We rent packing equipment to warehouses, mostly for weeks at a time, and units come back knocked about.
We want a self-propelled pallet wrapping robot: a battery machine that drives round a standing pallet and winds stretch film on it.

1. Volume 300 a year, at €9,500 or less each.
2. Loads from 800 x 600 mm upward, of any outline, and up to 2,000 mm high with the pallet. Film must reach at least 50 mm down a 144 mm pallet and be cut at the end.
3. Film rolls are 500 mm wide, up to 250 mm in diameter and 20 kg, on 76 mm cores. Our film is made for 300% pre-stretch. Film guides must bear 150 N of film pull.
4. At least 85 m/min on straight runs. The film must climb at 5 m/min or more.
5. No more than 150 N of push on the load.
6. Indoor floors, slopes to 3%. One person moves it between loads without training.
7. Parked, it fits 1,750 x 1,350 mm and a 2,250 mm high door. At work it stays under a 2,800 mm ceiling. At most 400 kg without film.
8. 24 V on board, 1,120 W of rated motor power in all. 50 loads per charge; recharged within 12 hours from 100-240 V.
9. People walk nearby. It must slow and stop for them, with EN 415-6 and ISO 3691-4 as the basis.
10. Our trucks lift it from the side, on forks 120 x 35 mm at 280 mm centres.
11. Depot staff exchange batteries without taking covers off, and replace damaged parts with hand tools.
12. We expect a maker with machining, sheet metal, welding, coating and assembly, and suppliers for castings, forgings, plastics, 3D printing, extrusions, rubber, springs, gears and electronics.

## Design

**What the load and the door decide**

The film must reach from the pallet to above 2,000 mm, yet the parked machine must pass a 2,250 mm door. The worst stability case is a 20 kg roll at full height while the robot starts hard or corners. I put the batteries and steering ahead of the drive axle, the mast just behind it and the film carriage at the tail. Six 20 mm steel plates in the nose balance the carriage.

**Following an unmeasured load**

A scanner and a steering motor could follow any outline, but each adds a drive, sensors and setting-up. The price aim decides against them. A spring turns the steering head to the right until a 295 mm pneumatic wheel, 684 mm from the kingpin, rests on the load. Steering runs from 40 degrees right to 45 left.

Two front wheels, 176 mm apart, roll in opposite directions as the head turns; a single wide tyre would scrub. The kingpin runs in two 6205 bearings.

The guide wheel leads the kingpin by 28 degrees. Past 28 degrees of right lock, a wall therefore pushes the steering on to its stop instead of away. A switch over the guide arm must show that the wheel lies on the load before a cycle starts. If the heading stands still at full lock, the cycle ends.

**Driving without tipping**

Two hub motors would need two drivers. One 500 W motor with a 19:1 differential transaxle needs one. On 200 mm wheels, 3,000/19 rpm gives 99 m/min. Rated torque of 14 N m a wheel gives 280 N. A 3% slope and 2% rolling resistance need 377 kg x 9.81 x 0.05 = 185 N. With 150 N of film pull that makes 335, so uphill parts of a lap draw on the peak of 42 N m a wheel, or 840 N.

I estimate the centre of mass, with the roll at the top, at 174 mm ahead of the axle and 645 mm high. Tipping backward then takes 9.81 x 174/645 = 2.6 m/s². Peak drive gives 840/377 = 2.2, and braking in reverse 4 x 19/0.1/377 = 2.0. With 150 N of film pull at the top as well, peak drive could tip it, so the motor driver ramps starts to 0.5 m/s². Right-hand corners are held to 60 m/min: at full right lock the radius is 605/tan 40° = 721 mm, so 1.4 m/s² acts sideways, against an estimated 3.1 to tip. To the left, it could tip at full speed past about 34 degrees of lock, or about 20 with 150 N of film pull at the top and a 3% side slope, which leave 3.1 - 1.2 - 0.3 = 1.6 m/s². A second switch over the guide arm therefore sees it only up to about 16 degrees of left lock, where the radius is 605/tan 16° = 2,110 mm and 1.3 m/s² acts. Beyond that the robot creeps at 15 m/min, at some cost in time on hollow loads.

**Lifting film past the mast head**

A telescopic mast needs a second set of guides and chains. A single mast with its slide behind the carriage roof, at 790 mm, would have to reach 790 + 1,510 = 2,300 mm, too tall for the door. I put the slide low, with its top at 475 mm, and let the carriage rise past the mast. The mast ends at 1,995 mm, and the film's edges travel from 78 to 2,208 mm.

The carriage is estimated at 44 kg, so with film it weighs 628 N. On a 17-tooth 08B sprocket of 34.6 mm pitch radius that is 22 N m; the worm gearmotor is rated for 29. At 30 rpm the lift runs at 108 mm/s. The worm holds the load itself and has a brake behind it. If the whole 628 N hung at the roll's centre, 290 mm behind the chain that carries it, the axles 166 mm apart would put 550 N on each acetal roller. Its 6200 bearing takes that easily; whether the acetal creeps flat while parked has to be worked out.

**Stretching film four times**

Two motors could hold the ratio electronically. Gears of 24 and 96 teeth hold it with one. At module 1.5 their centres are 90 mm apart, which leaves 25 mm between the 65 mm rollers, room for a finger. Blunt guards close the tighter nips.

The 280 W gearmotor gives 4.2 N m, or 5.9 at the fast roller through 12 and 17 teeth. Pull from the load helps to turn that roller; what loads it is the force that stretches the film, less the quarter that the gears return. So at rated torque, without help from the load and before losses, it can stretch with 5.9/(0.0325 x 0.75) = 242 N. What your film needs must still be asked. The roller delivers 86 m/min of film, so wrapping has to stay below that speed. A sprung dancer evens out the pull at corners. Where film loops round it, the 28 x 3 mm aluminium idler carries twice 150 N: 300 x 550/8 over 1,334 mm³ is 15 MPa. A solenoid blade, sheathed at rest, cuts the film.

**Stopping for people**

From 100 m/min, 0.18 s of delay takes 0.30 m and a worn brake with rolling drag another 0.7. The radar's stop field is 1.4 m, less the 0.21 m by which the guide wheel leads it. On a 3% descent braking takes 0.81, so 1.11 of the 1.19 m are used: the worn brake's torque must be proved, or the field lengthened. Near people the robot creeps at 15 m/min. A spring-steel hoop then yields by up to 120 mm; at full left lock I estimate that 95 are used. At 18 m/min it would be over 114 and could pass 120, as braking distance grows with the square of speed, so the driver must hold the 15 closely.

A safety relay drops two contactors and takes the torque off the traction and lift drivers. A plate under the carriage trips the lift if it comes down on something.

For moving between loads, the driver lowers a sprung tiller and uses thumb controls. Lowering it also limits the speed to 15 m/min.

**Batteries and forks**

Lithium would save weight that I would have to put back as ballast, and it costs more. Two 95 Ah lead-acid blocks ride in a side drawer with 580 mm of travel, more than their 534 mm row, and plug in by themselves. Two through tubes with 142 x 42 mm openings, 278 mm apart, take the forks and stiffen the chassis.

**Steel by laser, and where a tool pays**

At 300 a year, cast or stamped chassis parts would not repay their tools. The chassis is laser-cut S235, mostly 5 and 8 mm, welded and powder coated. The mast earns an extrusion die, because one section provides tracks, T-slots, screw ports and a cable chamber. The hood is vacuum formed in ABS, with sloping sides. Only the tiller head, thumb controls and lamp lenses are moulded. Shafts are turned. Motors, drivers, bearings, chains, wheels and slides are bought to common sizes.

**Cables that climb and turn**

The carriage's 9 and 8 mm cables hang in an energy chain of 48 mm radius, about five diameters, so they must be of a flexing grade. The tiller's 7 mm cable passes through the 10 mm bore of the kingpin. The leads to the screen and the lift motor climb inside the mast, clipped clear of the chain.

**Building and mending**

The welded chassis takes the drawer, then the axle from below, ballast, steering, bumper, tiller and guide arm. The mast is built lying down, slid between its cheeks and shimmed. Control box and electrical plate follow, then the finished carriage and the hood. Two screws free the guide arm, and four the carriage once its energy chain is off. One nut releases the steering head once the bumper, guide arm, spring and cable are off.

**Against the brief**

The model that follows still lacks the further radar called for under 9; it can't be released without it.

1. Price: not costed; parts and labour must be added up against the €9,500. Passive steering, one traction motor, lead-acid batteries and laser-cut weldments serve it.
2. Height met: film reaches 2,208 mm and laps the pallet by 66. Following small loads and cutting film: to be tested.
3. Roll size met, with nearly 10 mm to the nearest post at 250 mm diameter, but only 3 to the carriage roof while the roll is lowered on. The 4:1 ratio is met. Idler strength is met by calculation, at 15 MPa where 6061-T6 yields at about 240; film quality is to be tested.
4. Lift met, at 6.5 m/min. Speed met without film, at 99 m/min; while film is wound the stretch drive allows 86, almost nothing above the target, so that is to be tested.
5. Push: to be tested. I expect 50 to 150 N, with nothing in hand at the upper end. Where a wall holds the steering on its right-hand stop, the drive sets the push, not the spring; a torque limit for that is to be worked out.
6. Slope met on drive force, with peak torque used uphill while wrapping. With the carriage down, the screws under its trip plate are 19 mm above the floor and a 3% ramp foot takes 14. A stop pin lets the guide wheel down by 30 mm, which leaves it 34; at full left lock the ramp foot takes 0.03 x 801 = 24. Let down by 50 it would have only 14 and might touch there. Use without training: to be tested.
7. Met: 1,553 x 1,200 mm parked with a full roll, 2,018 high, and 2,543 with the carriage up. I specify 335 kg; adding up the parts gives about 357. Both are below 400, but it must be weighed.
8. Voltage met; power met at 500 + 340 + 280 = 1,120 W. Recharge: 95 Ah x 1.15/12 A = 9 hours at full current, and longer as it tapers off: to be tested. Fifty loads at an assumed 600 W for two minutes take 1,000 of 2,280 Wh: to be tested.
9. Missed: radar and bumper guard only the front. Further radar must watch the left side and the rear, and stop the robot before its flank or the film roll, which swings outward in right-hand corners, can reach anyone. On the right it would see the load, so it must catch people before they get between load and robot. Where its sensors sit, how far their fields reach, how they tell the load and the moving carriage from a person, and how many more inputs the safety relay needs have to be worked out. The bumper uses an estimated 95 mm of its 120 at full left lock. Whether the robot slows in time when a hollow load swings it quickly to the left is to be tested, and the whole machine is to be assessed against EN 415-6 and ISO 3691-4.
10. Fork fit met from the left only. On the right, the parked guide wheel's spindle stands before the front opening, so forks from the left may reach no more than 350 mm beyond the body. The rear fork carries about 92% of the weight with a full roll, so lifting is to be tested. The closed tubes keep it on the forks, but the roll must come off first, which brings that share to about 80%.
11. Batteries met. Repair with hand tools is met for screwed parts; a bent chassis plate needs welding. Is it acceptable that such a chassis goes back to the maker?
12. Met: the work stays within those trades.

design.py (build123d, millimetres) builds the pieces and their assembly, and ends with product, the parts list, where each made piece names the folder of its shop programs. Its other words: bodies: what moves as one, the first standing still; joins: how the copies of a body hold; joints: a tree, each at 0 in the pose drawn; stops: copies that meet at the end of a range; couples: gears, screws, belts and cables; followers: pushed along until they touch; rolls: how it runs on the floor; springs: their two ends; cables: drawn only; order: each copy with the way it comes from, and how far; show: about six seconds of the product at work; along: threaded on before the wire is fixed; carries: the load of its use; yearly: how many are made in a year; spec: the ratings, loads, sizes and flows of such a product; drives: what moves each axis; tools: tool points with their payload. Part 1 of 6:

FILE: design.py
"""Self-propelled pallet wrapping robot. Origin on the floor under the drive axle; +x to the rear, +y to the robot's right."""
from math import acos, asin, atan2, ceil, cos, degrees, hypot, pi, radians, sin, tan

from build123d import *


# ---------------------------------------------------------------- stock and fits
plate_t, heavy_t, sheet_t, cover_t, moulded_t = 5, 8, 3, 1.5, 2.5
clear = {3: 3.4, 4: 4.5, 5: 5.5, 6: 6.6, 8: 9, 10: 11, 12: 13}  # ISO 273 clearance holes
clinch_hole = {4: 5.4, 6: 8.7}
encoder_flat = 3  # from the axis of the encoder's D shaft
press, tight = 0.06, 0.012  # interference of pressed plugs and axles, and of bearing seats

# ---------------------------------------------------------------- chassis and hood
half_w, sill_z, crease_z, deck_z = 300, 25, 400, 345
inner_w = half_w - plate_t
nose_x, nose_r, seam_x, skirt_x, step_x, tail_x, tail_r = -682, 75, -575, -550, -12, 88, 18
nose_low, arm_gap_z, arm_gap_x = 170, 222, -430
nose_slope = [(-20, arm_gap_z), (-190, 208)]
wheel_d, wheel_w, arch_r = 200, 50, 112
axle_z, hub_y = wheel_d / 2, 245
fork_xs, fork_z, fork_w, fork_h, fork_wall = (-430, -152), 332, 150, 50, 4
fork_top = fork_z + fork_h / 2
port_at, port_w, port_h = (sum(fork_xs) / 2, 344), 90, 28
hood_screws = [(-550, 318), (-38, 318)]
hood_z, hood_t, hood_front_run, hood_side_run, hood_rear_x, tab_w, tab_t = 495, 3.65, 87, 105, 10, 23, 2
rating_at = (-460, 214)
bay_x, bay_half, bay_top = -271, 112, 292
bay_front = bay_x - bay_half - heavy_t
floor_top, floor_drains = sill_z + plate_t, [(0, s * 200) for s in (-1, 1)]
king_x, king_deck_z, king_deck_t = -605, 226, 20
seat_z, seat_t, seat_y, seat_bolt_x = 130, 10, 202, 38
motor_at = (-72, 200)
release_y, release_x, chassis_earth = 129, -10, (-345, 385)  # the brake's hand release and the earth screw
release_switch_at, release_lug_z = (60, release_y, motor_at[1] + 6.5), motor_at[1] + 15  # 1.5 over the lever while the brake is in use
weight_xs, weight_ys, weight_t, weight_layers, weight_bolts = (-672, -510), (90, 290), 20, 3, [(-630, 140), (-555, 240)]
light_at, light_w, light_h, light_screw, light_plinth = (40, 255), 60, 125, 32, 18
loom_hole, deck_slot, deck_slot_size = (40, 108), (-50, 0), (36, 200, 12)

# ---------------------------------------------------------------- battery drawer but for its door
runner_t, runner_h, runner_l, runner_z, runner_travel = 19, 76, 560, 93, 580  # drawn out, both batteries lift clear of the body
runner_ys, tray_screw_ys = (-220, 0, 220), (-250, -30, 245)
tray_z, tray_half, tray_top, tray_end, door_half = floor_top + plate_t, bay_half - runner_t, 165, 270, bay_half - 1
drawer_buffers = [(s * 60, runner_z) for s in (-1, 1)]
battery_size, battery_gap = (171, 260, 215), 14
battery_top = tray_z + sheet_t + battery_size[2]
post_x, post_y = 55, 98
post_at, post_h, lug_l, lug_t, fuse_tongue_t, fuse_end, spring_washer_t = bay_x + post_x, 10, 28, 2, 3, 62, 1.6
far_post, near_post = [(battery_size[1] + battery_gap) / 2 + s * post_y for s in (1, -1)]
pull_at, pull_w, pull_h = (-250, 161), 160, 104
pull_screws = [(sx * (pull_w / 2 - 7), sy * (pull_h / 2 - 7)) for sx in (-1, 1) for sy in (-1, 1)]
lock_at, tongue_y, tongue_l, tongue_play = (-130, 152), -271.5, 58, sheet_t / 2 + 0.6
plug_z, plug_w, plug_h, plug_screw_x, socket_screw_x = 271, 48, 20, 34, 46

# ---------------------------------------------------------------- bumper
# Near people, and under the tiller, the robot creeps at 15 m/min and stops in 38, delay and worn brake included. At 45 degrees of lock the hoop
# runs 1.56 times as far, and aslant to its slides, which then need 95. It slides back 120 against 90 N, and its spring band then gives 50 more.
# Its legs slide singly, so a push on either flank drives the far leg back. Faster travel is guarded by the radar.
hoop_x, hoop_z, hoop_h, band_t, rubber_t, bumper_travel = -724, 83, 75, 1.5, 6, 120
hoop_r = inner_w - 1.5 - rubber_t
rail_t, rail_h, rail_l, rail_z = 12.7, 35, 200, 101
rail_x, rail_y = bay_front - 1 - rail_l / 2, hoop_r - band_t - rail_t
rail_screw_xs, band_screw_xs, holder_bolt, holder_rear_bolt = (rail_x - 75, rail_x + 80), (-690, -535), (-538, 155), (-425, 139)
leg_x, leg_end, flange_top, holder_x, switch_l = -572, -515, 78, -600, 35
bumper_spring_y, bumper_switch_y, bumper_low_z, bumper_entry = 255, 228, 62, (-425, 0)

# ---------------------------------------------------------------- steering, in its own frame about the kingpin
right_lock, left_lock = 40, 45  # at 50 the tiller would meet the nose
front_wheel_d, front_wheel_w, front_wheel_y = 125, 40, 88
head_half, head_top, head_t = 42, 158, 10
king_d, king_low, king_high, lever_z, lever_t, lever_r, king_flat = 25, 230, 305, 330, 12, 75, 9
king_bolts, steer_spring_z, anchor_x, eye_x = 90, 395, -160, -205
stop_r, stop_d, stub_tail_w = 85, 30, 30  # the left stop
catch_r, catch_d, catch_l, catch_lug_w, catch_tab_w = 130, 40, 40, 50, 30  # the right stop, a buffer that catches the feeler stub as the spring swings it round
feeler_angle, feeler_r, stub_z, stub_w, stub_t, stub_bolts = 118, 684, 192, 50, 20, (335, 380)  # keeps the body 65 off a 600 x 600 load
arm_w, arm_h, arm_wall, arm_start, arm_z, arm_crank = 60, 30, 3, 300, 200, 20
arm_moves = [120, (arm_crank, 90), 85, (-arm_crank, 90), 97.5]
feeler_d, feeler_w, feeler_z, boss_l, boss_h, spindle_top, feeler_drop = 295, 95, 112, 50, 40, 365, 30  # at its lowest the wheel still clears a ramp's foot
pivot = (-182, 120)  # level with the bumper's upper edge, so that the lowered tiller stays out of its stroke at every lock
fold, fold_stop_r, fold_stop_angle = 55, 50, -45
tiller_buffer_z, tiller_buffer_d, buffer_l, overswing, clip_y, corner_sensor, straight_sensor = 165, 25, 20, 10, 33.5, (75, 80), (70, 114)
tiller_sensor, tiller_switch_l, finger_r, finger_angles = (78, -22), 50, 88, (-31, -12)  # a finger of the cheek leaves the switch at 10 degrees of fold
loom_clip_at, loom_y, switch_lead_y = (-58, 124), -11, -22  # the tiller's cables lie between its cheeks, over the fold stop
tiller_x, tiller_low, tiller_w, tiller_h, tiller_wall, tiller_r = -215, 125, 70, 30, 2, 8
web_x, web_half, web_low, web_top = tiller_x - tiller_h / 2 - plate_t, tiller_w / 2 + 0.5, 120, 255
striker_x, striker_h = tiller_x + tiller_h / 2 + 1, 36
tiller_buffer_x = striker_x + heavy_t + buffer_l
tiller_rise, tiller_bend, tiller_radius, tiller_end = 268, 59, 450, 223
tiller_bolts, spring_front, spring_rear, spring_y = (142, 188, 235), (-178, 192), (-14, 132), 61
radar_z, radar_pitch = 366, 38
loop_d, loop_start, wing_r, wing_w, wing_turn, pod_start, pod_end, pod_half, pod_h = 14, 29, 20, 30, 30, 166, 270, 39, 21
pod_screw, pod_seat = (257, 26.5), 3

# ---------------------------------------------------------------- mast
mast_front, mast_rear, mast_half, mast_low, mast_top, mast_wall = 15, 190, 70, 135, 1995, 4
slot_xs, flute_xs, port_y, track, shim_t = (58, 133), (95.5, 160), 51.5, (145, 186), 1
cheek_y = mast_half + shim_t
cheek_bolts = [(x, z) for x in slot_xs for z in (512, 540)] + [(slot_xs[1], 180)]
head_at, head_size, head_corner, head_r, head_cover_y = (100, 1908), 172, 30, 16, -150
head_bolts = [(x, z) for x in slot_xs for z in (1845, 1980)]
shaft_at, housing_bolts, gearbox_y, encoder_bolts = (85, 1930), 74, 150, 46
gearbox_w, gearbox_flange, gearbox_spigot, spigot_h, gearbox_bolts = 78, 87, 60, 2.5, 75  # NMRV 040 side face: spigot 60 h8, four blind M6 on a 75 circle
adapter_face, adapter_t = gearbox_y + spigot_h - mast_half - head_t, 8
head_pins = [(sum(slot_xs) / 2, z) for z in (1838, 1983)]
head_out = mast_half + head_t
lift_pitch, lift_teeth, lift_links = 12.7, 17, 288  # ISO 606 08B
lift_span = (lift_links - lift_teeth) * lift_pitch / 2
tension_y, limit_x, limit_face, limit_l, limit_zs, buffer_at = 24, 114, 16.3, 70, (236, 1878), (170, 26)  # the switches see a chain lug just before the buffers
clip_zs, clip_y_in, lane_y, lanes = (560, 850, 1130, 1520), 50, 57, ((76, 5), (88, 9), (101, 6))  # cable clips inside the mast; each lane's x and size
front_screws, lamp_x, lamp_d, lamp_screws, lamp_pivot = (38, 1888), -68, 146, (28, 19), (66, 38)
mast_entry, panel_entry, encoder_entry, motor_exit = (28, 285), (95, 1282), (95, 1864), (88, 1760)
gland_y, gland_z, arch_x, hood_slot = 40, 535, -35, 26  # two cables arch from the hood into the mast's front
duct_low, duct_top, duct_h, duct_screw_zs, end_box_z = 565, 1470, 43, (585, 1457), 1487
loop_x, loop_y, loop_r, loop_straight, loop_t, loop_end = 91, 96, 48, 930, 16, 692  # the energy chain hangs in a U from the duct's top to the carriage
box_at, box_w, box_h, box_d, panel_t, box_screw_zs = (93, 1346), 198, 382, 86, 2, (1250, 1470)
box_rear = 170  # the panel overhangs the box, which stays 25 or more from the passing carriage
panel_screws = [(sx * (box_rear - box_at[0] - 11), sy * (box_h / 2 - 13)) for sx in (-1, 1) for sy in (-1, 1)]
screen_at, screen_w, screen_h = (2, 51), 134, 188
screen_screws = [(screen_at[0] + sx * 61, screen_at[1] + sy * 88) for sx in (-1, 1) for sy in (-1, 1)]
reset_at, stop_at, start_at = (-46, -88), (46, -88), (0, -147)

# ---------------------------------------------------------------- slide and carriage
lift_range = (-120, 1510)  # the film's edges reach 78, well down the 144 of a pallet, and 2208
slide_x, slide_size, slide_low, slide_top, guide_zs, guide_d = 170, 60, 265, 475, (287, 453), 40
guide_x, lug_y, lug_zs, pad_bore, pad_shim = sum(track) / 2, 8.75, (353, 391), 9.9, 1.5  # an 08B-1 chain is 17 over its pins
hanger_screws = [(y, z) for y in (-90, 90) for z in (375, 455)]
hanger_pins = [(-90, 415), (90, 415)]
back_x, back_half, base_z, roof_z, deck_t = 205, 122, 175, 790, 15
gear_z = roof_z + deck_t
ledge_screws = [(226, y) for y in (-80, 0, 80)]
cover_x, cover_rear, cover_half, cover_h, cover_r, cover_rear_r = 245, 445, 130, 225, 45, 14
cover_posts = [(418, 80), (261, -106)]
hand_hold_at, hand_hold_w, hand_hold_h, eye_window_at, eye_window_w, eye_window_h, eye_pane_t = (366, 118), 78, 20, (318, 44), 44, 50, 3
module, pinion_teeth, wheel_teeth, gear_w, gear_bore = 1.5, 24, 96, 15, 14  # 4:1 is 300% pre-stretch; the rollers stand 25 apart, a finger's room
slow_at = (322, -49)
fast_at = (slow_at[0], slow_at[1] + module * (pinion_teeth + wheel_teeth) / 2)
roller_low, roller_l, stretch_d, core_d, idler_d = 190, 550, 65, 45, 28
gear_low, gear_high, chain_z, motor_plate_z = gear_z + 3, gear_z + 30, gear_z + 47.5, gear_z + 67
drive_pitch, motor_teeth, driven_teeth, drive_span, drive_angle = 9.525, 12, 17, 92.6, -47  # ISO 606 06B
motor_posts, motor_bolts = [(425, -88), (425, 20), (378, -112)], 70
# The film leaves the roll's rear, passes in front of the first door idler and behind the second, wraps the slow roller and the fast one
# in an S, loops round the dancer, passes the blade's sheath and leaves by the exit idler. It is threaded as a rope, with the door open
hinge_at, corner_post, exit_at, arm_low, arm_high = (428, 110), (432, -117), (372, 112), 180, 745
# Whatever a driven roller runs toward stands 25 from it, or lies behind a blunt guard that stands 4 from it
nip_gap, nip_y, nip_screws = 4, (56, 78.5), [(70.5, z) for z in (220, 490, 690)]
door_rollers, door_bar, latch_at, door_swing, door_stop_r, door_stop_angle = [(-46, -198), (-36, -140)], (4.5, -182), (0, -130), 100, 32, 270
door_tube_d, door_tube_wall, door_bar_d, door_bar_wall, door_low = 25, 2.5, 16, 3, base_z + 2
guard_t, guard_ys, guard_screw_zs, latch_slot = 4, (door_bar[1] - 12, 12), (215, 465, 715), (56, 275)  # a clear pane closes the door
guard_screws = [(y, z) for y in (0, door_bar[1]) for z in guard_screw_zs]
door_switch, door_switch_z, stop_pin_d = (421, -2), arm_high + plate_t + 2, 10
dancer_at, dancer_arm, dancer_rest, dancer_swing, dancer_stop_r = (272, 45), 50, 100, 30, 27
tail_arm, tail_angle, peg_z, dancer_spring_l = 45, 95, arm_high + plate_t + 13, 109  # 40 N of film pull at rest, 100 N at full swing
cam_z, cam_sensor_y, eye_at, junction_at, bracket_hole = gear_z + 11, dancer_at[1] + 39.2, (323, 97), (378, 52), (8.5, -16)
roll_at, roll_d, roll_w, roll_z, hub_top, brake_flat = (410, -258), 220, 500, 195, 334, 5.2
cutter_at, cutter_angle, cutter_screws, cutter_stroke, sheath_screw = (383.5, 43, 620), 125, (-14, 16), 20, 11.5  # the blade rests 7 inside its sheath
carriage_entry, loom_x, roof_entry, end_link_zs = (loop_y, 720), 236, (260, 13), (700, 741)
spigot_d, spigot_l, end_float, seat_lead, latch_ramp = 12, 5, 1.5, 0.8, (5.5, -30, -8)  # the ramp's depth and ends
trip_gap, trip_travel, trip_pins, trip_switches = 16, 10.5, [(310, 115), (258, -105), (345, -275), (436, -175)], [(254, -70), (391, 25)]  # the lift stops in 8
trip_z = base_z - deck_t - trip_gap

# ---------------------------------------------------------------- electrical plate
mount_z, mount_screws = fork_top + 8, [(x + s * 58, y) for x, s in zip(fork_xs, (-1, 1)) for y in (-240, 240)]
mount_t = 4
mount_top = mount_z + mount_t
units = {  # centre, turn, length, width, height
    "Traction driver": ((-180, -180), 0, 140, 100, 45), "Lift driver": ((-345, -195), 0, 118, 76, 34), "Stretch driver": ((-345, -108), 0, 118, 76, 34),
    "Safety relay": ((-460, -160), 90, 90, 68, 55), "Contactor": ((-130, -85), 0, 55, 45, 55), "Main fuse": ((-220, -85), 0, 60, 30, 28),
    "Second contactor": ((-130, -12), 0, 55, 45, 55), "Branch fuses": ((-265, 22), 0, 90, 24, 35), "Terminal block": ((-265, -12), 0, 110, 40, 35), "Charger": ((-300, 178), 0, 210, 105, 55),
    "Heading gyro": ((-455, 130), 90, 50, 40, 25)}
power_slot, power_slot_size, earth_at = (-285, -50), (96, 24, 8), (-340, 242)
board_at, board_w, board_h, board_lift, board_t = (-425, -18), 130, 90, 8, 1.6
sockets = {"supply": (46, -38), "encoder": (31, -38), "panel": (13, -38), "left status": (-5, -38), "drivers": (-18, -38), "safety": (-35, -38),
           "right status": (46, 38), "low limit": (32, 38), "carriage": (14, 38), "top limit": (-4, 38), "lamp": (-15, 38), "tiller": (-30, 38), "corner": (-47, 38)}
board_holes = [(sx * (board_w / 2 - 5), sy * (board_h / 2 - 5)) for sx in (-1, 1) for sy in (-1, 1)]

X, Y, Z = Vector(1, 0, 0), Vector(0, 1, 0), Vector(0, 0, 1)
CUT = Mode.SUBTRACT
both = (-1, 1)


# ================================================================ frames and features
def at(point, way=Z, x_dir=None):
    """A place whose z points along way."""
    return Location(Plane(point, x_dir=x_dir or (Y if abs(Vector(way).X) > 0.9 else X - way * way.X), z_dir=way))


def side(y):
    """A plate drawn in (x, z), standing from y toward -y."""
    return at((0, y, 0), -Y)


def across(x):
    """A plate drawn in (y, z), standing from x toward +x."""
    return at((x, 0, 0), X)


def polar(r, angle, centre=(0, 0)):
    return (centre[0] + r * cos(radians(angle)), centre[1] + r * sin(radians(angle)))


def circle_of(d, count, first=45, centre=(0, 0)):
    return [polar(d / 2, first + k * 360 / count, centre) for k in range(count)]


def outline(points, mode=Mode.ADD):
    """A face in the open sketch through (x, y) or (x, y, corner radius)."""
    corners = []
    for k, point in enumerate(points):
        here, r = Vector(point[:2]), point[2] if len(point) > 2 else 0
        a, b = ((Vector(points[(k + n) % len(points)][:2]) - here).normalized() for n in both)
        half = acos(max(-1, min(1, a.dot(b)))) / 2
        corners.append([here + a * (r / tan(half)), here + (a + b).normalized() * (r / sin(half) - r), here + b * (r / tan(half))] if r else [here])
    with BuildLine() as rim:
        for corner, following in zip(corners, corners[1:] + corners[:1]):
            if len(corner) == 3:
                ThreePointArc(*corner)
            if (following[0] - corner[-1]).length > 1e-6:
                Line(corner[-1], following[0])
    make_face(rim.edges(), mode=mode)


def holes(d, points, mode=CUT):
    with Locations(*points):
        Circle(d / 2, mode=mode)


def patch(x0, x1, y0, y1, r=0, mode=Mode.ADD):
    outline([(x0, y0, r), (x1, y0, r), (x1, y1, r), (x0, y1, r)], mode)


def window(centre, w, h, r=0, mode=CUT):
    patch(centre[0] - w / 2, centre[0] + w / 2, centre[1] - h / 2, centre[1] + h / 2, r, mode)


def arc_slot(centre, r, first, last, width, mode=CUT):
    with BuildLine() as path:
        CenterArc(centre, r, first, last - first)
    SlotArc(path.wire(), width, mode=mode)


def block(x0, x1, y0, y1, z0, z1, r=0, mode=Mode.ADD):
    with BuildSketch(Plane.XY.offset(z0)) as plan:
        patch(x0, x1, y0, y1, r)
    extrude(plan.sketch, z1 - z0, mode=mode)


def rods(d, points, way, length, mode=Mode.ADD):
    with Locations(*[at(point, way) for point in points]):
        Cylinder(d / 2, length, align=(Align.CENTER, Align.CENTER, Align.MIN), mode=mode)


def bores(d, points, way, depth):
    rods(d, points, way, depth, CUT)


def tapped(size, points, way, depth):
    """Blind threads, drilled three pitches deeper."""
    pitch = {3: 0.5, 4: 0.7, 5: 0.8, 6: 1, 8: 1.25, 10: 1.5}[size]
    bores(size, points, way, depth)
    bores(round(size - pitch + 0.01, 1), points, way, depth + 3 * pitch)


def turned(*profile, mode=Mode.ADD):
    """Revolves (diameter, z) or (diameter, z, chamfer) about z."""
    flat, points = [Vector(p[0] / 2, p[1]) for p in profile], []
    for k, (here, p) in enumerate(zip(flat, profile)):
        points += [here + (flat[(k + n) % len(flat)] - here).normalized() * p[2] for n in both] if len(p) > 2 else [here]
    with BuildSketch(Plane.XZ) as section:
        outline([(p.X, p.Y) for p in points])
    revolve(section.sketch, Axis.Z, mode=mode)


def threaded_end(size, tip, shoulder):
    """Profile points from a stud's tip to its shoulder, with a relief groove."""
    root, width = {6: (4.5, 2), 8: (6.2, 2), 10: (7.8, 3)}[size]
    edge = shoulder + (width if tip > shoulder else -width)
    return [(size, tip, 0.8), (size, edge), (root, edge), (root, shoulder)]


def folded(plane, path, t, r, start, end):
    """Sheet bent along path, which is its right-hand face; r inside the bends unless a point has its own. Runs from start to end along the plane's normal."""
    line = [Vector(p[:2]) for p in path]
    ways = [(b - a).normalized() for a, b in zip(line, line[1:])]
    right, left = [], []
    for k, here in enumerate(line):
        a, b = ways[max(k - 1, 0)], ways[min(k, len(ways) - 1)]
        other, turn, inside = here + Z.cross(a + b) * (t / (1 + a.dot(b))), a.cross(b).Z, path[k][2] if len(path[k]) > 2 else r
        right.append((here.X, here.Y, 0 if abs(turn) < 1e-9 else inside + t * (turn > 0)))
        left.append((other.X, other.Y, 0 if abs(turn) < 1e-9 else inside + t * (turn < 0)))
    with BuildSketch(plane.offset(start)) as section:
        outline(right + left[::-1])
    extrude(section.sketch, end - start)


def keyway(d, width, depth, low, high):
    """A DIN 6885 keyway on the +x side of a shaft along z."""
    with BuildSketch(Plane.YZ.offset(d / 2 - depth)) as slot:
        with Locations((0, (low + high) / 2)):
            SlotOverall(high - low, width, rotation=90)
    extrude(slot.sketch, depth + 1, mode=CUT)


def course(moves):
    """The corners of a flat bent bar that starts along +x: a move is a straight length, or (angle, radius). Gives [(point, heading)]."""
    stations = [((0, 0), 0)]
    for move in moves:
        point, heading = stations[-1]
        if isinstance(move, tuple):
            angle, r = move
            stations.append((polar(2 * r * sin(radians(abs(angle)) / 2), heading + angle / 2, point), heading + angle))
        else:
            stations.append((polar(move, heading, point), heading))
    return stations


def bent_bar(moves, section):
    """Sweeps a sketch on Plane.YZ along the course, in the xy plane."""
    stations = course(moves)
    with BuildLine() as path:
        for move, (a, heading), (b, _) in zip(moves, stations, stations[1:]):
            TangentArc(a, b, tangent=polar(1, heading)) if isinstance(move, tuple) else Line(a, b)
    sweep(section, path.wire())


def box_section(w, h, wall, r):
    RectangleRounded(w, h, r)
    RectangleRounded(w - 2 * wall, h - 2 * wall, r - wall, mode=CUT)


def pitch_r(teeth, pitch):
    return pitch / 2 / sin(pi / teeth)


def chain_layout(teeth_a, teeth_b, pitch, span):
    """Roller centres of a chain round wheels at the origin and at (span, 0), and the angle of a tooth gap on each wheel."""
    ra, rb = pitch_r(teeth_a, pitch), pitch_r(teeth_b, pitch)
    leave = 90 - degrees(asin((ra - rb) / span))
    wrap_b, wrap_a = teeth_b * leave / 180, teeth_a * (1 - leave / 180)
    links = round(2 * span * sin(radians(leave)) / pitch + wrap_a + wrap_b)
    run, rollers = (links - wrap_a - wrap_b) / 2, []
    between = lambda a, b, f: (a[0] + (b[0] - a[0]) * f, a[1] + (b[1] - a[1]) * f)
    for k in range(links):
        if k <= run:
            rollers.append(between(polar(ra, leave), polar(rb, leave, (span, 0)), k / run))
        elif k <= run + wrap_b:
            rollers.append(polar(rb, leave - (k - run) * 360 / teeth_b, (span, 0)))
        elif k <= 2 * run + wrap_b:
            rollers.append(between(polar(rb, -leave, (span, 0)), polar(ra, -leave), (k - run - wrap_b) / run))
        else:
            rollers.append(polar(ra, leave + (links - k) * 360 / teeth_a))
    return rollers, leave, leave - (ceil(run) - run) * 360 / teeth_b


lens_screws = [(light_at[0], s * light_at[1] + k * light_screw) for s in both for k in both]
steering = Pos(king_x, 0, 0) * Rot(0, 0, -right_lock)
feeler = steering * Rot(0, 0, feeler_angle)
tiller_moves = [tiller_rise, (tiller_bend, tiller_radius), tiller_end]
tiller = steering * at((tiller_x, 0, tiller_low), Y, Z)
grip = tiller * Pos(course(tiller_moves)[2][0]) * Rot(90, 0, 0) * Rot(0, tiller_bend, 0)
loop_moves = [22, (-65, 150), (-75, 50), (-40, 150)]
loop_moves.append(course(loop_moves)[-1][0][0])
loop_top = loop_start - course(loop_moves)[-1][0][1]
throttle_x, throttle_half = loop_top + wing_r, pod_half + 2 + wing_w - moulded_t
boss_z = arm_z + round(course(arm_moves)[-1][0][1], 2)
stop_offset = degrees(asin((stop_d + stub_tail_w) / 2 / stop_r))
left_stop = polar(stop_r, feeler_angle + 180 + left_lock + stop_offset, (king_x, 0))
catch, catch_z = feeler * Pos(catch_r, -stub_w / 2 - catch_l), stub_z + stub_t / 2
steer_peg = polar(lever_r, 90 - right_lock, (king_x, 0))
steer_hooks, peg_hook = (steer_peg[0] - 9.5, eye_x - 3.9), 5.5  # from a peg's centre to the wire of the hook round it
tiller_spring_l = (Vector(spring_rear) - Vector(spring_front)).length + 2 * peg_hook
fold_stop, tiller_switch_at = polar(fold_stop_r, fold_stop_angle, pivot), polar(*tiller_sensor, pivot)
corner_at, straight_at = polar(*corner_sensor, (king_x, 0)), polar(*straight_sensor, (king_x, 0))
gearbox_holes, housing_holes = circle_of(gearbox_bolts, 4), circle_of(housing_bolts, 4, 0)
lift_frame = at((shaft_at[0], 0, shaft_at[1]), Y, -Z)
lift_rollers, head_phase, foot_phase = chain_layout(lift_teeth, lift_teeth, lift_pitch, lift_span)
anchor_rollers = [q for q in lift_rollers if q[1] < 0 and 0 < shaft_at[1] - q[0] - lug_zs[0] < 2 * lift_pitch]
head_shaft = lift_frame * Rot(0, 0, head_phase)
foot_z, chain_x = shaft_at[1] - lift_span, shaft_at[0] + pitch_r(lift_teeth, lift_pitch)
panel = at((box_at[0], -mast_half, box_at[1]), -Y)
_, fast_phase, motor_phase = chain_layout(driven_teeth, motor_teeth, drive_pitch, drive_span)
stretch_motor_at = polar(drive_span, drive_angle, fast_at)
fast = Pos(fast_at) * Rot(0, 0, drive_angle + fast_phase)
slow = Pos(slow_at) * Rot(0, 0, (180 / pinion_teeth - drive_angle - fast_phase) * pinion_teeth / wheel_teeth)
stretch_motor = Pos(stretch_motor_at) * Rot(0, 0, drive_angle + motor_phase)
door = Pos(hinge_at)
dancer = Pos(dancer_at) * Rot(0, 0, dancer_rest)
dancer_peg = polar(tail_arm, dancer_rest + tail_angle, dancer_at)
dancer_hook = at((dancer_peg[0], dancer_peg[1] + peg_hook, peg_z), -Y)
cutter = Pos(cutter_at) * Rot(0, 0, cutter_angle)
idlers = [Pos(exit_at), *[door * Pos(p) for p in door_rollers], dancer * Pos(dancer_arm, 0)]
unit_screws = {name: [polar(s * (length / 2 + 6), turn, centre) for s in both] for name, (centre, turn, length, _, _) in units.items()}


# ================================================================ chassis
def side_wall():
    """What both side plates share."""
    outline([(skirt_x, sill_z), (tail_x, sill_z), (tail_x, deck_z, tail_r), (step_x, deck_z), (step_x, crease_z), (seam_x, crease_z), (seam_x, nose_low), (skirt_x, nose_low)])
    holes(2 * arch_r, [(0, axle_z)])
    outline([(-arch_r, 0), (tail_x + 1, 0), (tail_x + 1, 195), (0, 195), (0, axle_z), (-arch_r, axle_z)], CUT)
    for x in fork_xs:
        window((x, fork_z), fork_w - 2 * fork_wall, fork_h - 2 * fork_wall, 4)
    window(port_at, port_w, port_h)
    holes(clear[6], [*hood_screws, holder_bolt])
    holes(6, [holder_rear_bolt])


def make_left_side_plate():
    with BuildPart() as p:
        with BuildSketch():
            side_wall()
            patch(bay_x - bay_half, bay_x + bay_half, 0, bay_top, 3, CUT)
            holes(16.2, [lock_at])
        extrude(amount=plate_t)
    return p.part


def make_right_side_plate():
    with BuildPart() as p:
        with BuildSketch():
            side_wall()
            patch(seam_x - 20, arm_gap_x, nose_low, arm_gap_z, 6, CUT)
            holes(4, [chassis_earth, *[(bay_x + s * socket_screw_x, plug_z) for s in both]])
        extrude(amount=plate_t)
    return p.part


def make_nose():
    with BuildPart() as p:
        folded(Plane.XY, [(seam_x, half_w), (nose_x, half_w), (nose_x, -half_w), (seam_x, -half_w)], plate_t, nose_r - plate_t, nose_low, crease_z)
        with BuildSketch(Plane.YZ.offset(nose_x)):  # raised where the feeler arm and the tiller's springs swing
            outline([(-215, nose_low), (half_w, nose_low), (half_w, arm_gap_z), *nose_slope])
        extrude(amount=seam_x - nose_x, mode=CUT)
    return p.part


def make_fork_tube():
    with BuildPart() as p:
        with BuildSketch():
            box_section(fork_w, fork_h, fork_wall, 8)
        extrude(amount=inner_w, both=True)
    return p.part


def make_floor():
    with BuildPart() as p:
        with BuildSketch():
            Rectangle(2 * (bay_half + heavy_t), 2 * inner_w)
            holes(9, floor_drains)
        extrude(amount=plate_t)
    return p.part


def make_bulkhead():
    with BuildPart() as p:
        with BuildSketch():
            patch(-inner_w, inner_w, floor_top, fork_z - fork_h / 2)
            for s in both:
                window((s * (tongue_y + 5 - tongue_play), lock_at[1] + 24), 10, 70, 1)  # its outer edge backs the lock's tongue
            holes(clear[6], [(y, runner_z) for y in runner_ys])
            holes(8, [(s * bumper_spring_y, bumper_low_z) for s in both])
        extrude(amount=heavy_t)
    return p.part


def make_counterweight():
    """Six plates put three tenths of the weight on the steered wheels, with a full roll at the top."""
    (front, rear), (inner, outer) = weight_xs, weight_ys
    with BuildPart() as p:
        with BuildSketch():
            outline([(front, inner, 8), (rear, inner, 8), (rear, outer, 8), (front, outer, nose_r - 10)])
            holes(clear[10], weight_bolts)
        extrude(amount=weight_t)
    return p.part


def make_kingpin_deck():
    front, rear = nose_x + plate_t, bay_front
    with BuildPart() as p:
        with BuildSketch():
            outline([(front, -inner_w, nose_r - plate_t), (rear, -inner_w), (rear, inner_w), (front, inner_w, nose_r - plate_t)])
            holes(62.4, [(king_x, 0)])
            holes(8, circle_of(king_bolts, 4, 0, (king_x, 0)))
            holes(10, [left_stop] + [(x, s * y) for x, y in weight_bolts for s in both])
            holes(12, [corner_at, straight_at])
            holes(24, [bumper_entry])
            with Locations(catch * Pos(0, -king_deck_t / 2)):
                Rectangle(catch_tab_w + 0.4, king_deck_t + 0.4, mode=CUT)
        extrude(amount=king_deck_t)
    return p.part


def make_feeler_buffer_lug():  # its tab is welded into the kingpin deck
    under = king_deck_z - catch_z
    with BuildPart() as p:
        with BuildSketch():
            outline([(-catch_lug_w / 2, -under, 8), (catch_lug_w / 2, -under, 8), (catch_lug_w / 2, under), (-catch_lug_w / 2, under)])
            patch(-catch_tab_w / 2, catch_tab_w / 2, under, under + king_deck_t - 4)
            holes(8, [(0, 0)])
        extrude(amount=king_deck_t)
    return p.part


def make_tail_plate():
    with BuildPart() as p:
        folded(Plane.XZ, [(tail_x, 60), (tail_x, deck_z), (fork_xs[1] + fork_w / 2, deck_z)], plate_t, tail_r - plate_t, -inner_w, inner_w)
        block(mast_front - 2, tail_x, -cheek_y - plate_t, cheek_y + plate_t, mast_low - plate_t, deck_z, mode=CUT)  # the mast's foot stands on this edge
        block(0, tail_x, -tension_y - 18, tension_y + 18, 0, mast_low, mode=CUT)  # room for a socket on the tension screws
        with BuildSketch(Plane.YZ.offset(tail_x)):  # the brake's release lever swings here
            window((release_y, motor_at[1]), 50, 16, 6, Mode.ADD)
        extrude(amount=-plate_t, mode=CUT)
        for s in both:
            block(0, tail_x, *sorted((s * (hub_y - 5), s * inner_w)), 0, axle_z + arch_r, mode=CUT)
            block(hood_screws[1][0] - tab_w / 2 - 2, step_x - plate_t, *sorted((s * (inner_w - 9), s * inner_w)), deck_z - plate_t, deck_z, mode=CUT)
        bores(12, [(tail_x, loom_hole[1], limit_zs[0])], -X, plate_t)
        with BuildSketch(Plane.XY.offset(deck_z)):
            window(deck_slot, *deck_slot_size, Mode.ADD)
            with Locations(loom_hole):
                Circle(13)
            with Locations(*[(light_at[0], s * light_at[1]) for s in both]):
                Circle(11.25)
            with Locations(*lens_screws):
                Circle(clear[4] / 2)
        extrude(amount=-plate_t, mode=CUT)
    return p.part


def make_release_lug():  # holds the switch that watches the brake's release lever
    x, y, _ = release_switch_at
    with BuildPart() as p:
        with BuildSketch():
            outline([(x - 15, y - 15, 10), (tail_x - plate_t, y - 15), (tail_x - plate_t, y + 15), (x - 15, y + 15, 10)])
            holes(12, [(x, y)])
        extrude(amount=plate_t)
    return p.part


def make_rear_wall():
    with BuildPart() as p:
        with BuildSketch():
            patch(-inner_w, inner_w, deck_z, crease_z)
            for y in (-200, -140, 140, 200):  # air for the drivers and the charger
                window((y, (deck_z + crease_z) / 2), 44, 8, 3)
        extrude(amount=plate_t)
    return p.part


def make_mast_cheek():
    with BuildPart() as p:
        with BuildSketch():
            outline([(34, mast_low - plate_t), (160, mast_low - plate_t, 20), (160, 558, 15), (34, 558, 15)])
            holes(clear[8], cheek_bolts)
            holes(26, [(limit_x, limit_zs[0])])
        extrude(amount=plate_t)
    return p.part


def make_mast_shim():  # 0.5 to 2 thick, picked to suit the mast and the weldment
    with BuildPart() as p:
        with BuildSketch():
            patch(38, 156, mast_low + 10, 554, 12)
            holes(clear[10], cheek_bolts)
            holes(26, [(limit_x, limit_zs[0])])
        extrude(amount=shim_t)
    return p.part


def make_axle_seat():
    with BuildPart() as p:
        with BuildSketch():
            patch(bay_x + bay_half + heavy_t, tail_x - plate_t, -32, 32)
            holes(10, [(s * seat_bolt_x, 0) for s in both])
        extrude(amount=seat_t)
    return p.part


def make_spring_anchor():
    with BuildPart() as p:
        with BuildSketch():
            outline([(-28, fork_top), (28, fork_top), (16, steer_spring_z + 17, 10), (-16, steer_spring_z + 17, 10)])
            holes(clear[10], [(0, steer_spring_z)])
        extrude(amount=heavy_t)
    return p.part


def hood_body(wall, low):
    """The hood's outside, or with wall its room, from height low."""
    rise, sweep = hood_z - crease_z, tan(radians(13))
    with BuildPart() as p:
        for z in (low, hood_z - wall):
            f = (z - crease_z) / rise
            front, flank = nose_x + f * hood_front_run + wall * hypot(1, hood_front_run / rise), half_w - f * hood_side_run - wall * hypot(1, hood_side_run / rise)
            corner, rear, r = step_x + 8 * f + sweep * (half_w - f * hood_side_run - flank) - wall * hypot(1, sweep), hood_rear_x - 7 * f - wall, nose_r - 60 * f - 1.2 * wall
            waist = flank - (rear - corner) / sweep
            with BuildSketch(Plane.XY.offset(z)):
                outline([(front, -flank, r), (corner, -flank, 12 - wall), (rear, -waist, 40 - wall), (rear, waist, 40 - wall), (corner, flank, 12 - wall), (front, flank, r)])
        loft(ruled=True)
        fillet(p.faces().sort_by(Axis.Z)[-1].edges(), 9 - wall)
    return p.part


def make_hood():
    outside, room = hood_body(0, crease_z + 0.3), hood_body(hood_t, crease_z - 1)
    with BuildPart() as p:
        add(outside)
        add(room, mode=CUT)
        with BuildSketch(Plane.XY.offset(crease_z)):  # open below, so that the hood lifts off past the cables and their glands
            with Locations(*[(0, s * gland_y) for s in both]):
                SlotCenterToCenter(-2 * arch_x, hood_slot)
        extrude(amount=hood_z - crease_z, mode=CUT)
    return p.part


def make_hood_tab():
    slope = atan2(hood_z - crease_z, hood_side_run)
    knee = crease_z + (plate_t - (hood_t + 0.2) / sin(slope)) * tan(slope) - hood_screws[0][1]
    with BuildPart() as p:
        folded(Plane.YZ, [(0, -14), (0, knee), polar(45, 180 - degrees(slope), (0, knee))], tab_t, 4, -tab_w / 2, tab_w / 2)
        bores(clinch_hole[6], [(0, 0, 0)], -Y, tab_t)
    return p.part


def make_rating_plate():
    with BuildPart() as p:
        with BuildSketch():
            RectangleRounded(100, 134, 5)
        extrude(amount=1)
    return p.part


def lens_body(wall):
    """The lens's outside, or with wall its room."""
    rear, half, lean = tail_x - tail_r - light_at[0] + 14, light_w / 2 - wall, light_h * tan(radians(1))
    with BuildPart() as p:
        with BuildSketch(Plane.XZ):
            outline([(wall - 26, 0), (rear - wall, 0), (rear - wall - 0.5, 25, 20 - wall), (10 - 1.3 * wall, light_h - wall, 8 - wall), (wall + lean - 26, light_h - wall, 6 - wall)])
        extrude(amount=half, both=True)
        with BuildSketch(Plane.YZ):
            outline([(-half, 0), (half, 0), (half - lean, light_h), (lean - half, light_h)])
        extrude(amount=rear, both=True, mode=Mode.INTERSECT)
        fillet([e for e in p.edges() if abs(e.center().Y) > 1 and e.center().Z > 1], 4 - wall)
        if not wall:
            with BuildSketch():
                patch(-26.8, rear + 0.8, -half - 0.8, half + 0.8, 4.8)
            extrude(amount=light_plinth, taper=1)
            with BuildSketch():  # screw bosses outside the wall
                for s in both:
                    patch(-4.4, 4.4, *sorted((s * (half - 2), s * (light_screw + 4.4))), 2)
            extrude(amount=14, taper=1)
    return p.part


def make_status_lens():
    outside, room = lens_body(0), lens_body(moulded_t)
    with BuildPart() as p:
        add(outside)
        add(room, mode=CUT)
        with BuildSketch():
            with Locations(*[(0, s * light_screw) for s in both]):
                Circle(3.4 / 2)
        extrude(amount=12, taper=0.6, mode=CUT)
    return p.part


def make_mounting_plate():
    with BuildPart() as p:
        with BuildSketch():
            patch(-500, -83, -252, 252, 8)
            holes(clear[6], mount_screws)
            holes(4, [earth_at, *[point for pair in unit_screws.values() for point in pair]])
            holes(3, [(board_at[0] + x, board_at[1] + y) for x, y in board_holes])
            window((anchor_x + heavy_t / 2, steer_peg[1]), 22, 68, 4)
            window(power_slot, *power_slot_size)
        extrude(amount=mount_t)
    return p.part


def make_controller_board():
    with BuildPart() as p:
        with BuildSketch():
            Rectangle(board_w, board_h)
            holes(3.2, board_holes)
        extrude(amount=board_t)
    return p.part


# ================================================================ battery drawer
def make_battery_tray():
    with BuildPart() as p:
        folded(Plane.XZ, [(-tray_half, tray_top), (-tray_half, tray_z), (tray_half, tray_z), (tray_half, tray_top)], sheet_t, sheet_t, -tray_end, inner_w)
        block(tray_half - sheet_t, tray_half, tongue_y - 5, tongue_y + tongue_play, lock_at[1] - 12, tray_top, mode=CUT)
        bores(clear[5], [(-tray_half, y, runner_z) for y in tray_screw_ys], X, 2 * tray_half)
        bores(clear[8], [(0, 0, tray_z)], Z, sheet_t)
    return p.part


def make_battery_door():
    with BuildPart() as p:
        with BuildSketch():
            patch(-door_half, door_half, floor_top + 1, bay_top - 1, 3)
            window((pull_at[0] - bay_x, pull_at[1]), pull_w - 29, pull_h - 29, 8)
            holes(4, [(pull_at[0] - bay_x + x, pull_at[1] + y) for x, y in pull_screws])
            window((pull_at[0] - bay_x, floor_top), 26, 22, 4)  # drains the tray
        extrude(amount=plate_t)
    return p.part


def make_tray_end():
    with BuildPart() as p:
        with BuildSketch():
            outline([(-tray_half, tray_z), (tray_half, tray_z), (tray_half, tray_top - 12), (tray_half - 7, tray_top), (55, plug_z + 17, 8), (-55, plug_z + 17, 8), (7 - tray_half, tray_top), (-tray_half, tray_top - 12)])
            window((0, plug_z), plug_w + 4, plug_h + 3, 2)
            holes(6, drawer_buffers)
            holes(4, [(s * plug_screw_x, plug_z) for s in both])
        extrude(amount=plate_t)
    return p.part


def make_battery_clamp():
    with BuildPart() as p:
        with BuildSketch():
            RectangleRounded(60, 110, 8)
            holes(clear[8], [(0, 0)])
        extrude(amount=plate_t)
    return p.part


def make_lock_tongue():
    with BuildPart() as p:
        with BuildSketch():
            patch(-9, tongue_l, -9, 9, 4)
            window((0, 0), 7.4, 7.4)
        extrude(amount=sheet_t)
    return p.part


# ================================================================ bumper
def make_bumper_band():
    front, flange, low, step, r = hoop_x - hoop_r, bumper_switch_y - 13, -hoop_h / 2, flange_top - hoop_z, 4 * band_t
    with BuildPart() as p:
        folded(Plane.XY, [(leg_end, hoop_r), (front, hoop_r), (front, -hoop_r), (leg_end, -hoop_r)], band_t, hoop_r - band_t - 5, low, -low)
        block(leg_x - 12, leg_end, -half_w, half_w, low, step + 3, mode=CUT)
        for s in both:  # a flange for the spring and the switch
            folded(Plane.XY, [(leg_x, s * flange), (leg_x, s * hoop_r), (leg_x - 12, s * hoop_r)][::s], band_t, r, low, step)
        bores(clear[4], [(x, -half_w, rail_z - hoop_z) for x in band_screw_xs], Y, 2 * half_w)
        bores(15.5, [(leg_x, s * bumper_spring_y, bumper_low_z - hoop_z) for s in both], -X, band_t)
    return p.part


def make_bumper_rubber():
    r, end = hoop_r + rubber_t, leg_end - 3
    with BuildPart() as p:
        folded(Plane.XY, [(end, r), (hoop_x - r, r), (hoop_x - r, -r), (end, -r)], rubber_t, hoop_r - 5, -hoop_h / 2, hoop_h / 2)
        bores(9, [(x, -half_w, rail_z - hoop_z) for x in band_screw_xs], Y, 2 * half_w)
    return p.part


def make_bumper_holder(hand):
    """Hangs on the side plate, reaches over the hoop and carries its rail; the tab in front takes the switch."""
    low, web_low, web_top, shelf = hoop_z - hoop_h / 2, flange_top + 4, rail_z + rail_h / 2, hoop_z + hoop_h / 2 + 3.5
    with BuildPart() as p:
        folded(Plane.YZ, [(rail_y, web_low), (rail_y, shelf), (inner_w, shelf), (inner_w, nose_low - 2)], sheet_t, sheet_t, skirt_x + 1, bay_front - 4)
        folded(Plane.XY, [(skirt_x + 1, rail_y), (holder_x - sheet_t, rail_y), (holder_x - sheet_t, bumper_switch_y - 15)], sheet_t, sheet_t, low, web_top)
        block(leg_x - 6, skirt_x + 1, 0, inner_w, low, web_low, mode=CUT)
        bores(clear[4], [(x, rail_y, rail_z) for x in rail_screw_xs], -Y, sheet_t)
        bores(clinch_hole[6], [(holder_bolt[0], inner_w, holder_bolt[1])], -Y, sheet_t)
        bores(clear[6], [(holder_rear_bolt[0], inner_w, holder_rear_bolt[1])], -Y, sheet_t)
        bores(12.5, [(holder_x, bumper_switch_y, bumper_low_z)], -X, sheet_t)
        if hand < 0:
            mirror(about=Plane.XZ, mode=Mode.REPLACE)
    return p.part


def make_left_bumper_holder():
    return make_bumper_holder(-1)


def make_right_bumper_holder():
    return make_bumper_holder(1)


def make_spring_rod():  # keeps the bumper's spring straight; the cross hole takes a tommy bar
    length = bay_front - leg_x + 14
    with BuildPart() as p:
        turned((0, -heavy_t), *threaded_end(8, -heavy_t, 0), (14, 0), (14, length, 2), (0, length))
        bores(4, [(0, -7, length - 7)], Y, 14)
    return p.part


# ================================================================ steering
def make_steering_cheek():
    with BuildPart() as p:
        with BuildSketch():
            outline([(45, 42, 15), (45, head_top - head_t), (pivot[0] - 26, head_top - head_t, 24), (pivot[0] - 26, 105, 20), (-160, 62, 30), (-100, 42, 30)])
            holes(20.2, [(0, front_wheel_d / 2)])
            holes(16.2, [pivot, fold_stop])
            holes(8, [spring_rear])
            holes(14, [tiller_switch_at])  # the switch goes in through it
        extrude(amount=heavy_t)
    return p.part


def make_steering_top():
    with BuildPart() as p:
        with BuildSketch():
            window((-25, 0), 140, 2 * (head_half + heavy_t), 3, Mode.ADD)
            holes(30.3, [(0, 0)])
        extrude(amount=head_t)
    return p.part


def make_kingpin():
    top, shoulder = lever_z + 38, lever_z + lever_t - 1
    with BuildPart() as p:
        turned((10, head_top - head_t, 0.5), (30, head_top - head_t, 1), (30, head_top), (40, head_top), (40, king_deck_z - 4, 1), (32, king_deck_z - 4), (32, king_low), (king_d, king_low),
               (king_d, shoulder, 1), (16, shoulder), (16, top, 1.3), (10, top, 0.5))
        block(king_flat, king_d, -king_d, king_d, lever_z, shoulder, mode=CUT)
    return p.part


def make_kingpin_housing():  # 6205 seats
    low, seat, top, bore = king_low - 2, king_deck_z + king_deck_t, king_high + 15, 52 - tight
    with BuildPart() as p:
        turned((bore, low, 0.5), (62, low, 1), (62, seat), (110, seat, 0.5), (110, seat + 8, 0.5), (68, seat + 8), (68, top, 1), (bore, top, 0.5), (bore, king_high), (45, king_high), (45, king_low + 15), (bore, king_low + 15))
        bores(clear[8], [(*q, seat) for q in circle_of(king_bolts, 4, 0)], Z, 8)
    return p.part


def sleeve(outer, bore, length):
    with BuildPart() as p:
        with BuildSketch():
            Circle(outer / 2)
            if bore:
                Circle(bore / 2, mode=CUT)
        extrude(amount=length)
    return p.part


def make_kingpin_spacer():
    return sleeve(32, 26, king_high - king_low - 15)


def make_lever_spacer():
    return sleeve(32, 26, lever_z - king_high - 15)


def make_steering_lever():
    with BuildPart() as p:
        with BuildSketch():
            outline([(-28, -26, 22), (28, -26, 22), (15, lever_r + 16, 14), (-15, lever_r + 16, 14)])
            holes(king_d + 0.2, [(0, 0)])
            patch(king_flat + 0.1, 15, -12, 12)
            holes(14.2, [(0, lever_r)])
        extrude(amount=lever_t)
    return p.part


def make_lever_post():
    z = steer_spring_z - lever_z
    with BuildPart() as p:
        turned((0, 0), (14, 0, 0.5), (14, lever_t), (20, lever_t), (20, z - 3), (14, z - 3), (14, z + 3), (20, z + 3), (20, z + 7, 1), (0, z + 7))
    return p.part


def make_front_axle():
    shoulder, end = front_wheel_y - front_wheel_w / 2 - 2, front_wheel_y + front_wheel_w / 2 - 4.5
    with BuildPart() as p:
        turned((0, -end), (14.97, -end, 0.5), (14.97, -shoulder), (20, -shoulder, 0.5), (20, shoulder, 0.5), (14.97, shoulder), (14.97, end, 0.5), (0, end))
        for s in both:
            tapped(8, [(0, 0, s * end)], Z * -s, 18)
    return p.part


def make_fold_stop():  # slides in after coating; grooves for DIN 6799 clips
    half = [(15.95, clip_y), (12, clip_y), (12, clip_y + 1.35), (15.95, clip_y + 1.35), (15.95, head_half + heavy_t, 1), (0, head_half + heavy_t)]
    with BuildPart() as p:
        turned(*[(d, -z, *c) for d, z, *c in half[::-1]], *half)
    return p.part


def make_buffer_lug():  # carries the rubber that catches the rising tiller, the tiller's switch and its cable clip
    front, half, under, (x, z) = tiller_buffer_x, tiller_buffer_d / 2, head_top - head_t, tiller_switch_at
    with BuildPart() as p:
        with BuildSketch():
            outline([(front, tiller_buffer_z - half), (x - 17, z + 14, 10), (x - 17, z - 17, 8), (x + 17, z - 17, 10), (-45, 110, 10), (-45, under), (-100, under), (front + 15, tiller_buffer_z + half, 10), (front, tiller_buffer_z + half)])
            holes(12, [tiller_switch_at])
            holes(6.5, [loom_clip_at])
        extrude(amount=head_t)
        tapped(6, [(front, tiller_buffer_z, head_t / 2)], X, 12)
    return p.part


def make_feeler_stub():
    with BuildPart() as p:
        with BuildSketch():
            patch(0, stub_bolts[1] + 22, -stub_w / 2, stub_w / 2, 5)
            patch(-stop_r - 15, 0, -stub_tail_w / 2, stub_tail_w / 2, 5)
            Circle(38)
            holes(40.4, [(0, 0)])
            holes(10, [(x, 0) for x in stub_bolts])
        extrude(amount=stub_t)
    return p.part


def make_feeler_arm():
    with BuildPart() as p:
        with BuildSketch(Plane.YZ, mode=Mode.PRIVATE) as section:
            box_section(arm_h, arm_w, arm_wall, 5)
        bent_bar(arm_moves, section.sketch)
        bores(clear[10], [(x - arm_start, arm_h / 2, 0) for x in stub_bolts], -Y, arm_wall)
    return p.part

def make_feeler_boss():
    with BuildPart() as p:
        Box(boss_l, arm_w, boss_h)
        bores(20, [(0, 0, -boss_h / 2)], Z, boss_h)
        bores(10, [(0, 0, 0)], X, boss_l / 2)
    return p.part


def make_feeler_spindle():
    low, shoulder = feeler_z - 39.5, feeler_z + 56
    with BuildPart() as p:
        turned((0, low), (14.97, low, 0.5), (14.97, shoulder), (19.92, shoulder, 0.5), (19.92, spindle_top, 0.5), *threaded_end(10, spindle_top + 20, spindle_top)[::-1], (0, spindle_top + 20))
        tapped(8, [(0, 0, low)], Z, 18)
        bores(4, [(0, -10, boss_z + boss_h / 2 + feeler_drop + 2)], Y, 20)
    return p.part


def make_tiller_cheek():  # welded to its web, as the brake can't fold so deep a channel
    first, last = fold_stop_angle - fold + 0.3, fold_stop_angle + overswing
    with BuildPart() as p:
        with BuildSketch():
            finger = [(*polar(finger_r, angle, pivot), 4) for angle in finger_angles]
            outline([(web_x, web_low), polar(fold_stop_r + 10, first - 12, pivot), polar(fold_stop_r, finger_angles[0], pivot), *finger, (-163, 145, 15), (-163, 204, 20), (-200, web_top, 10), (web_x, web_top)])
            arc_slot(pivot, fold_stop_r, first, last, 32, Mode.ADD)
            arc_slot(pivot, fold_stop_r, first, last, 16.5)
            holes(28.3, [pivot])
            holes(12.2, [spring_front])
        extrude(amount=plate_t)
    return p.part


def make_tiller_web():
    with BuildPart() as p:
        with BuildSketch():
            patch(-web_half, web_half, web_low, web_top)
            holes(clear[8], [(0, z) for z in tiller_bolts])
        extrude(amount=plate_t)
    return p.part


def make_tiller_striker():  # meets the buffer, and keeps its blow off the tube's thin wall
    with BuildPart() as p:
        with BuildSketch():
            Rectangle(2 * web_half, striker_h)
        extrude(amount=heavy_t)
    return p.part


def make_tiller_hub():
    half = head_half - 0.3
    with BuildPart() as p:
        turned((20, -half, 0.5), (28, -half, 0.5), (28, half, 0.5), (20, half, 0.5))
    return p.part


def make_tiller_pin():
    length = 2 * (head_half + heavy_t) + 0.2
    with BuildPart() as p:
        turned((0, -length), (15.95, -length, 1), (15.95, 0), (24, 0), (24, 4, 1), (0, 4))
        tapped(8, [(0, 0, -length)], Z, 18)
    return p.part


def make_spring_bar():
    with BuildPart() as p:
        half = [(12, spring_y - 1.5), (8, spring_y - 1.5), (8, spring_y + 1.5), (12, spring_y + 1.5), (12, spring_y + 5, 1), (0, spring_y + 5)]
        turned(*[(d, -z, *c) for d, z, *c in half[::-1]], *half)
    return p.part


def make_tiller_peg():
    z = spring_y - head_half - heavy_t
    with BuildPart() as p:
        turned((0, -heavy_t), *threaded_end(8, -heavy_t, 0), (12, 0), (12, z - 1.5), (8, z - 1.5), (8, z + 1.5), (12, z + 1.5), (12, z + 4, 0.7), (0, z + 4))
    return p.part


def make_tiller_tube():
    with BuildPart() as p:
        with BuildSketch(Plane.YZ, mode=Mode.PRIVATE) as section:
            box_section(tiller_h, tiller_w, tiller_wall, tiller_r)
        bent_bar(tiller_moves, section.sketch)
        front = -tiller_h / 2
        bores(clear[8], [(z - tiller_low, front, 0) for z in tiller_bolts], Y, tiller_wall)
        bores(3.3, [(radar_z - tiller_low + a * radar_pitch / 2, front, b * radar_pitch / 2) for a in both for b in both], Y, tiller_wall)
        bores(12, [(radar_z - tiller_low, front, 0)], Y, tiller_wall)
    return p.part


def make_tiller_bar():
    with BuildPart() as p:
        with BuildSketch():
            patch(-18, 18, tiller_bolts[0] - 14, tiller_bolts[-1] + 14, 3)
            holes(8, [(0, z) for z in tiller_bolts])
        extrude(amount=heavy_t)
    return p.part


def make_grip_loop():
    with BuildPart() as p:
        with BuildSketch(Plane.YZ, mode=Mode.PRIVATE) as section:
            Circle(loop_d / 2)
        bent_bar(loop_moves, section.sketch)
    return p.part


def pod_body(wall):
    """Outside of one half of the tiller head, or with wall its room."""
    with BuildPart() as p:
        with BuildSketch():
            patch(pod_start + wall, pod_end - wall, wall - pod_half, pod_half - wall, 8 - wall)
        extrude(amount=pod_h - wall, taper=3)
        fillet(p.faces().sort_by(Axis.Z)[-1].edges(), 4 - wall)
        if not wall:
            with BuildSketch(Plane.XY.offset(pod_seat)):
                holes(8.8, [pod_screw], Mode.ADD)
            extrude(amount=pod_h, taper=-1, mode=CUT)
    return p.part


def make_tiller_head():
    """One of two like halves; the parting is z = 0."""
    outside, room, roof, (x, y) = pod_body(0), pod_body(moulded_t), pod_h - moulded_t, pod_screw
    with BuildPart() as p:
        add(outside)
        add(room, mode=CUT)
        with BuildSketch(Plane.XY.offset(roof)):  # ribs and bosses
            for rib in (pod_start + 16, loop_top - 11, throttle_x + 11):
                patch(rib - 0.8, rib + 0.8, 2 - pod_half, pod_half - 2)
            patch(throttle_x + 20.1, throttle_x + 21.7, -12, 12)
            holes(13, [(x, y)], Mode.ADD)
            holes(7.6, [(x, -y)], Mode.ADD)
        extrude(amount=-roof, taper=0.5)
        add(outside, mode=Mode.INTERSECT)
        for start, end, half, high in ((pod_start, tiller_end, tiller_w / 2 + 0.1, tiller_h / 2 + 0.1), (tiller_end + 12, throttle_x + 14, 23.1, 12.1)):  # saddles for the tube and the throttle
            with BuildSketch(Plane.YZ.offset(start)):
                outline([(-half - 0.4, 0), (half + 0.4, 0), (half, high), (-half, high)])
            extrude(amount=end - start, mode=CUT)
        bores(loop_d + 0.4, [(loop_top, -pod_half, 0)], Y, 2 * pod_half)
        bores(9, [(throttle_x, -pod_half, 0)], Y, 2 * pod_half)
        bores(clear[4], [(x, y, 0)], Z, pod_seat)
        bores(3.3, [(x, -y, 0)], Z, roof)
    return p.part
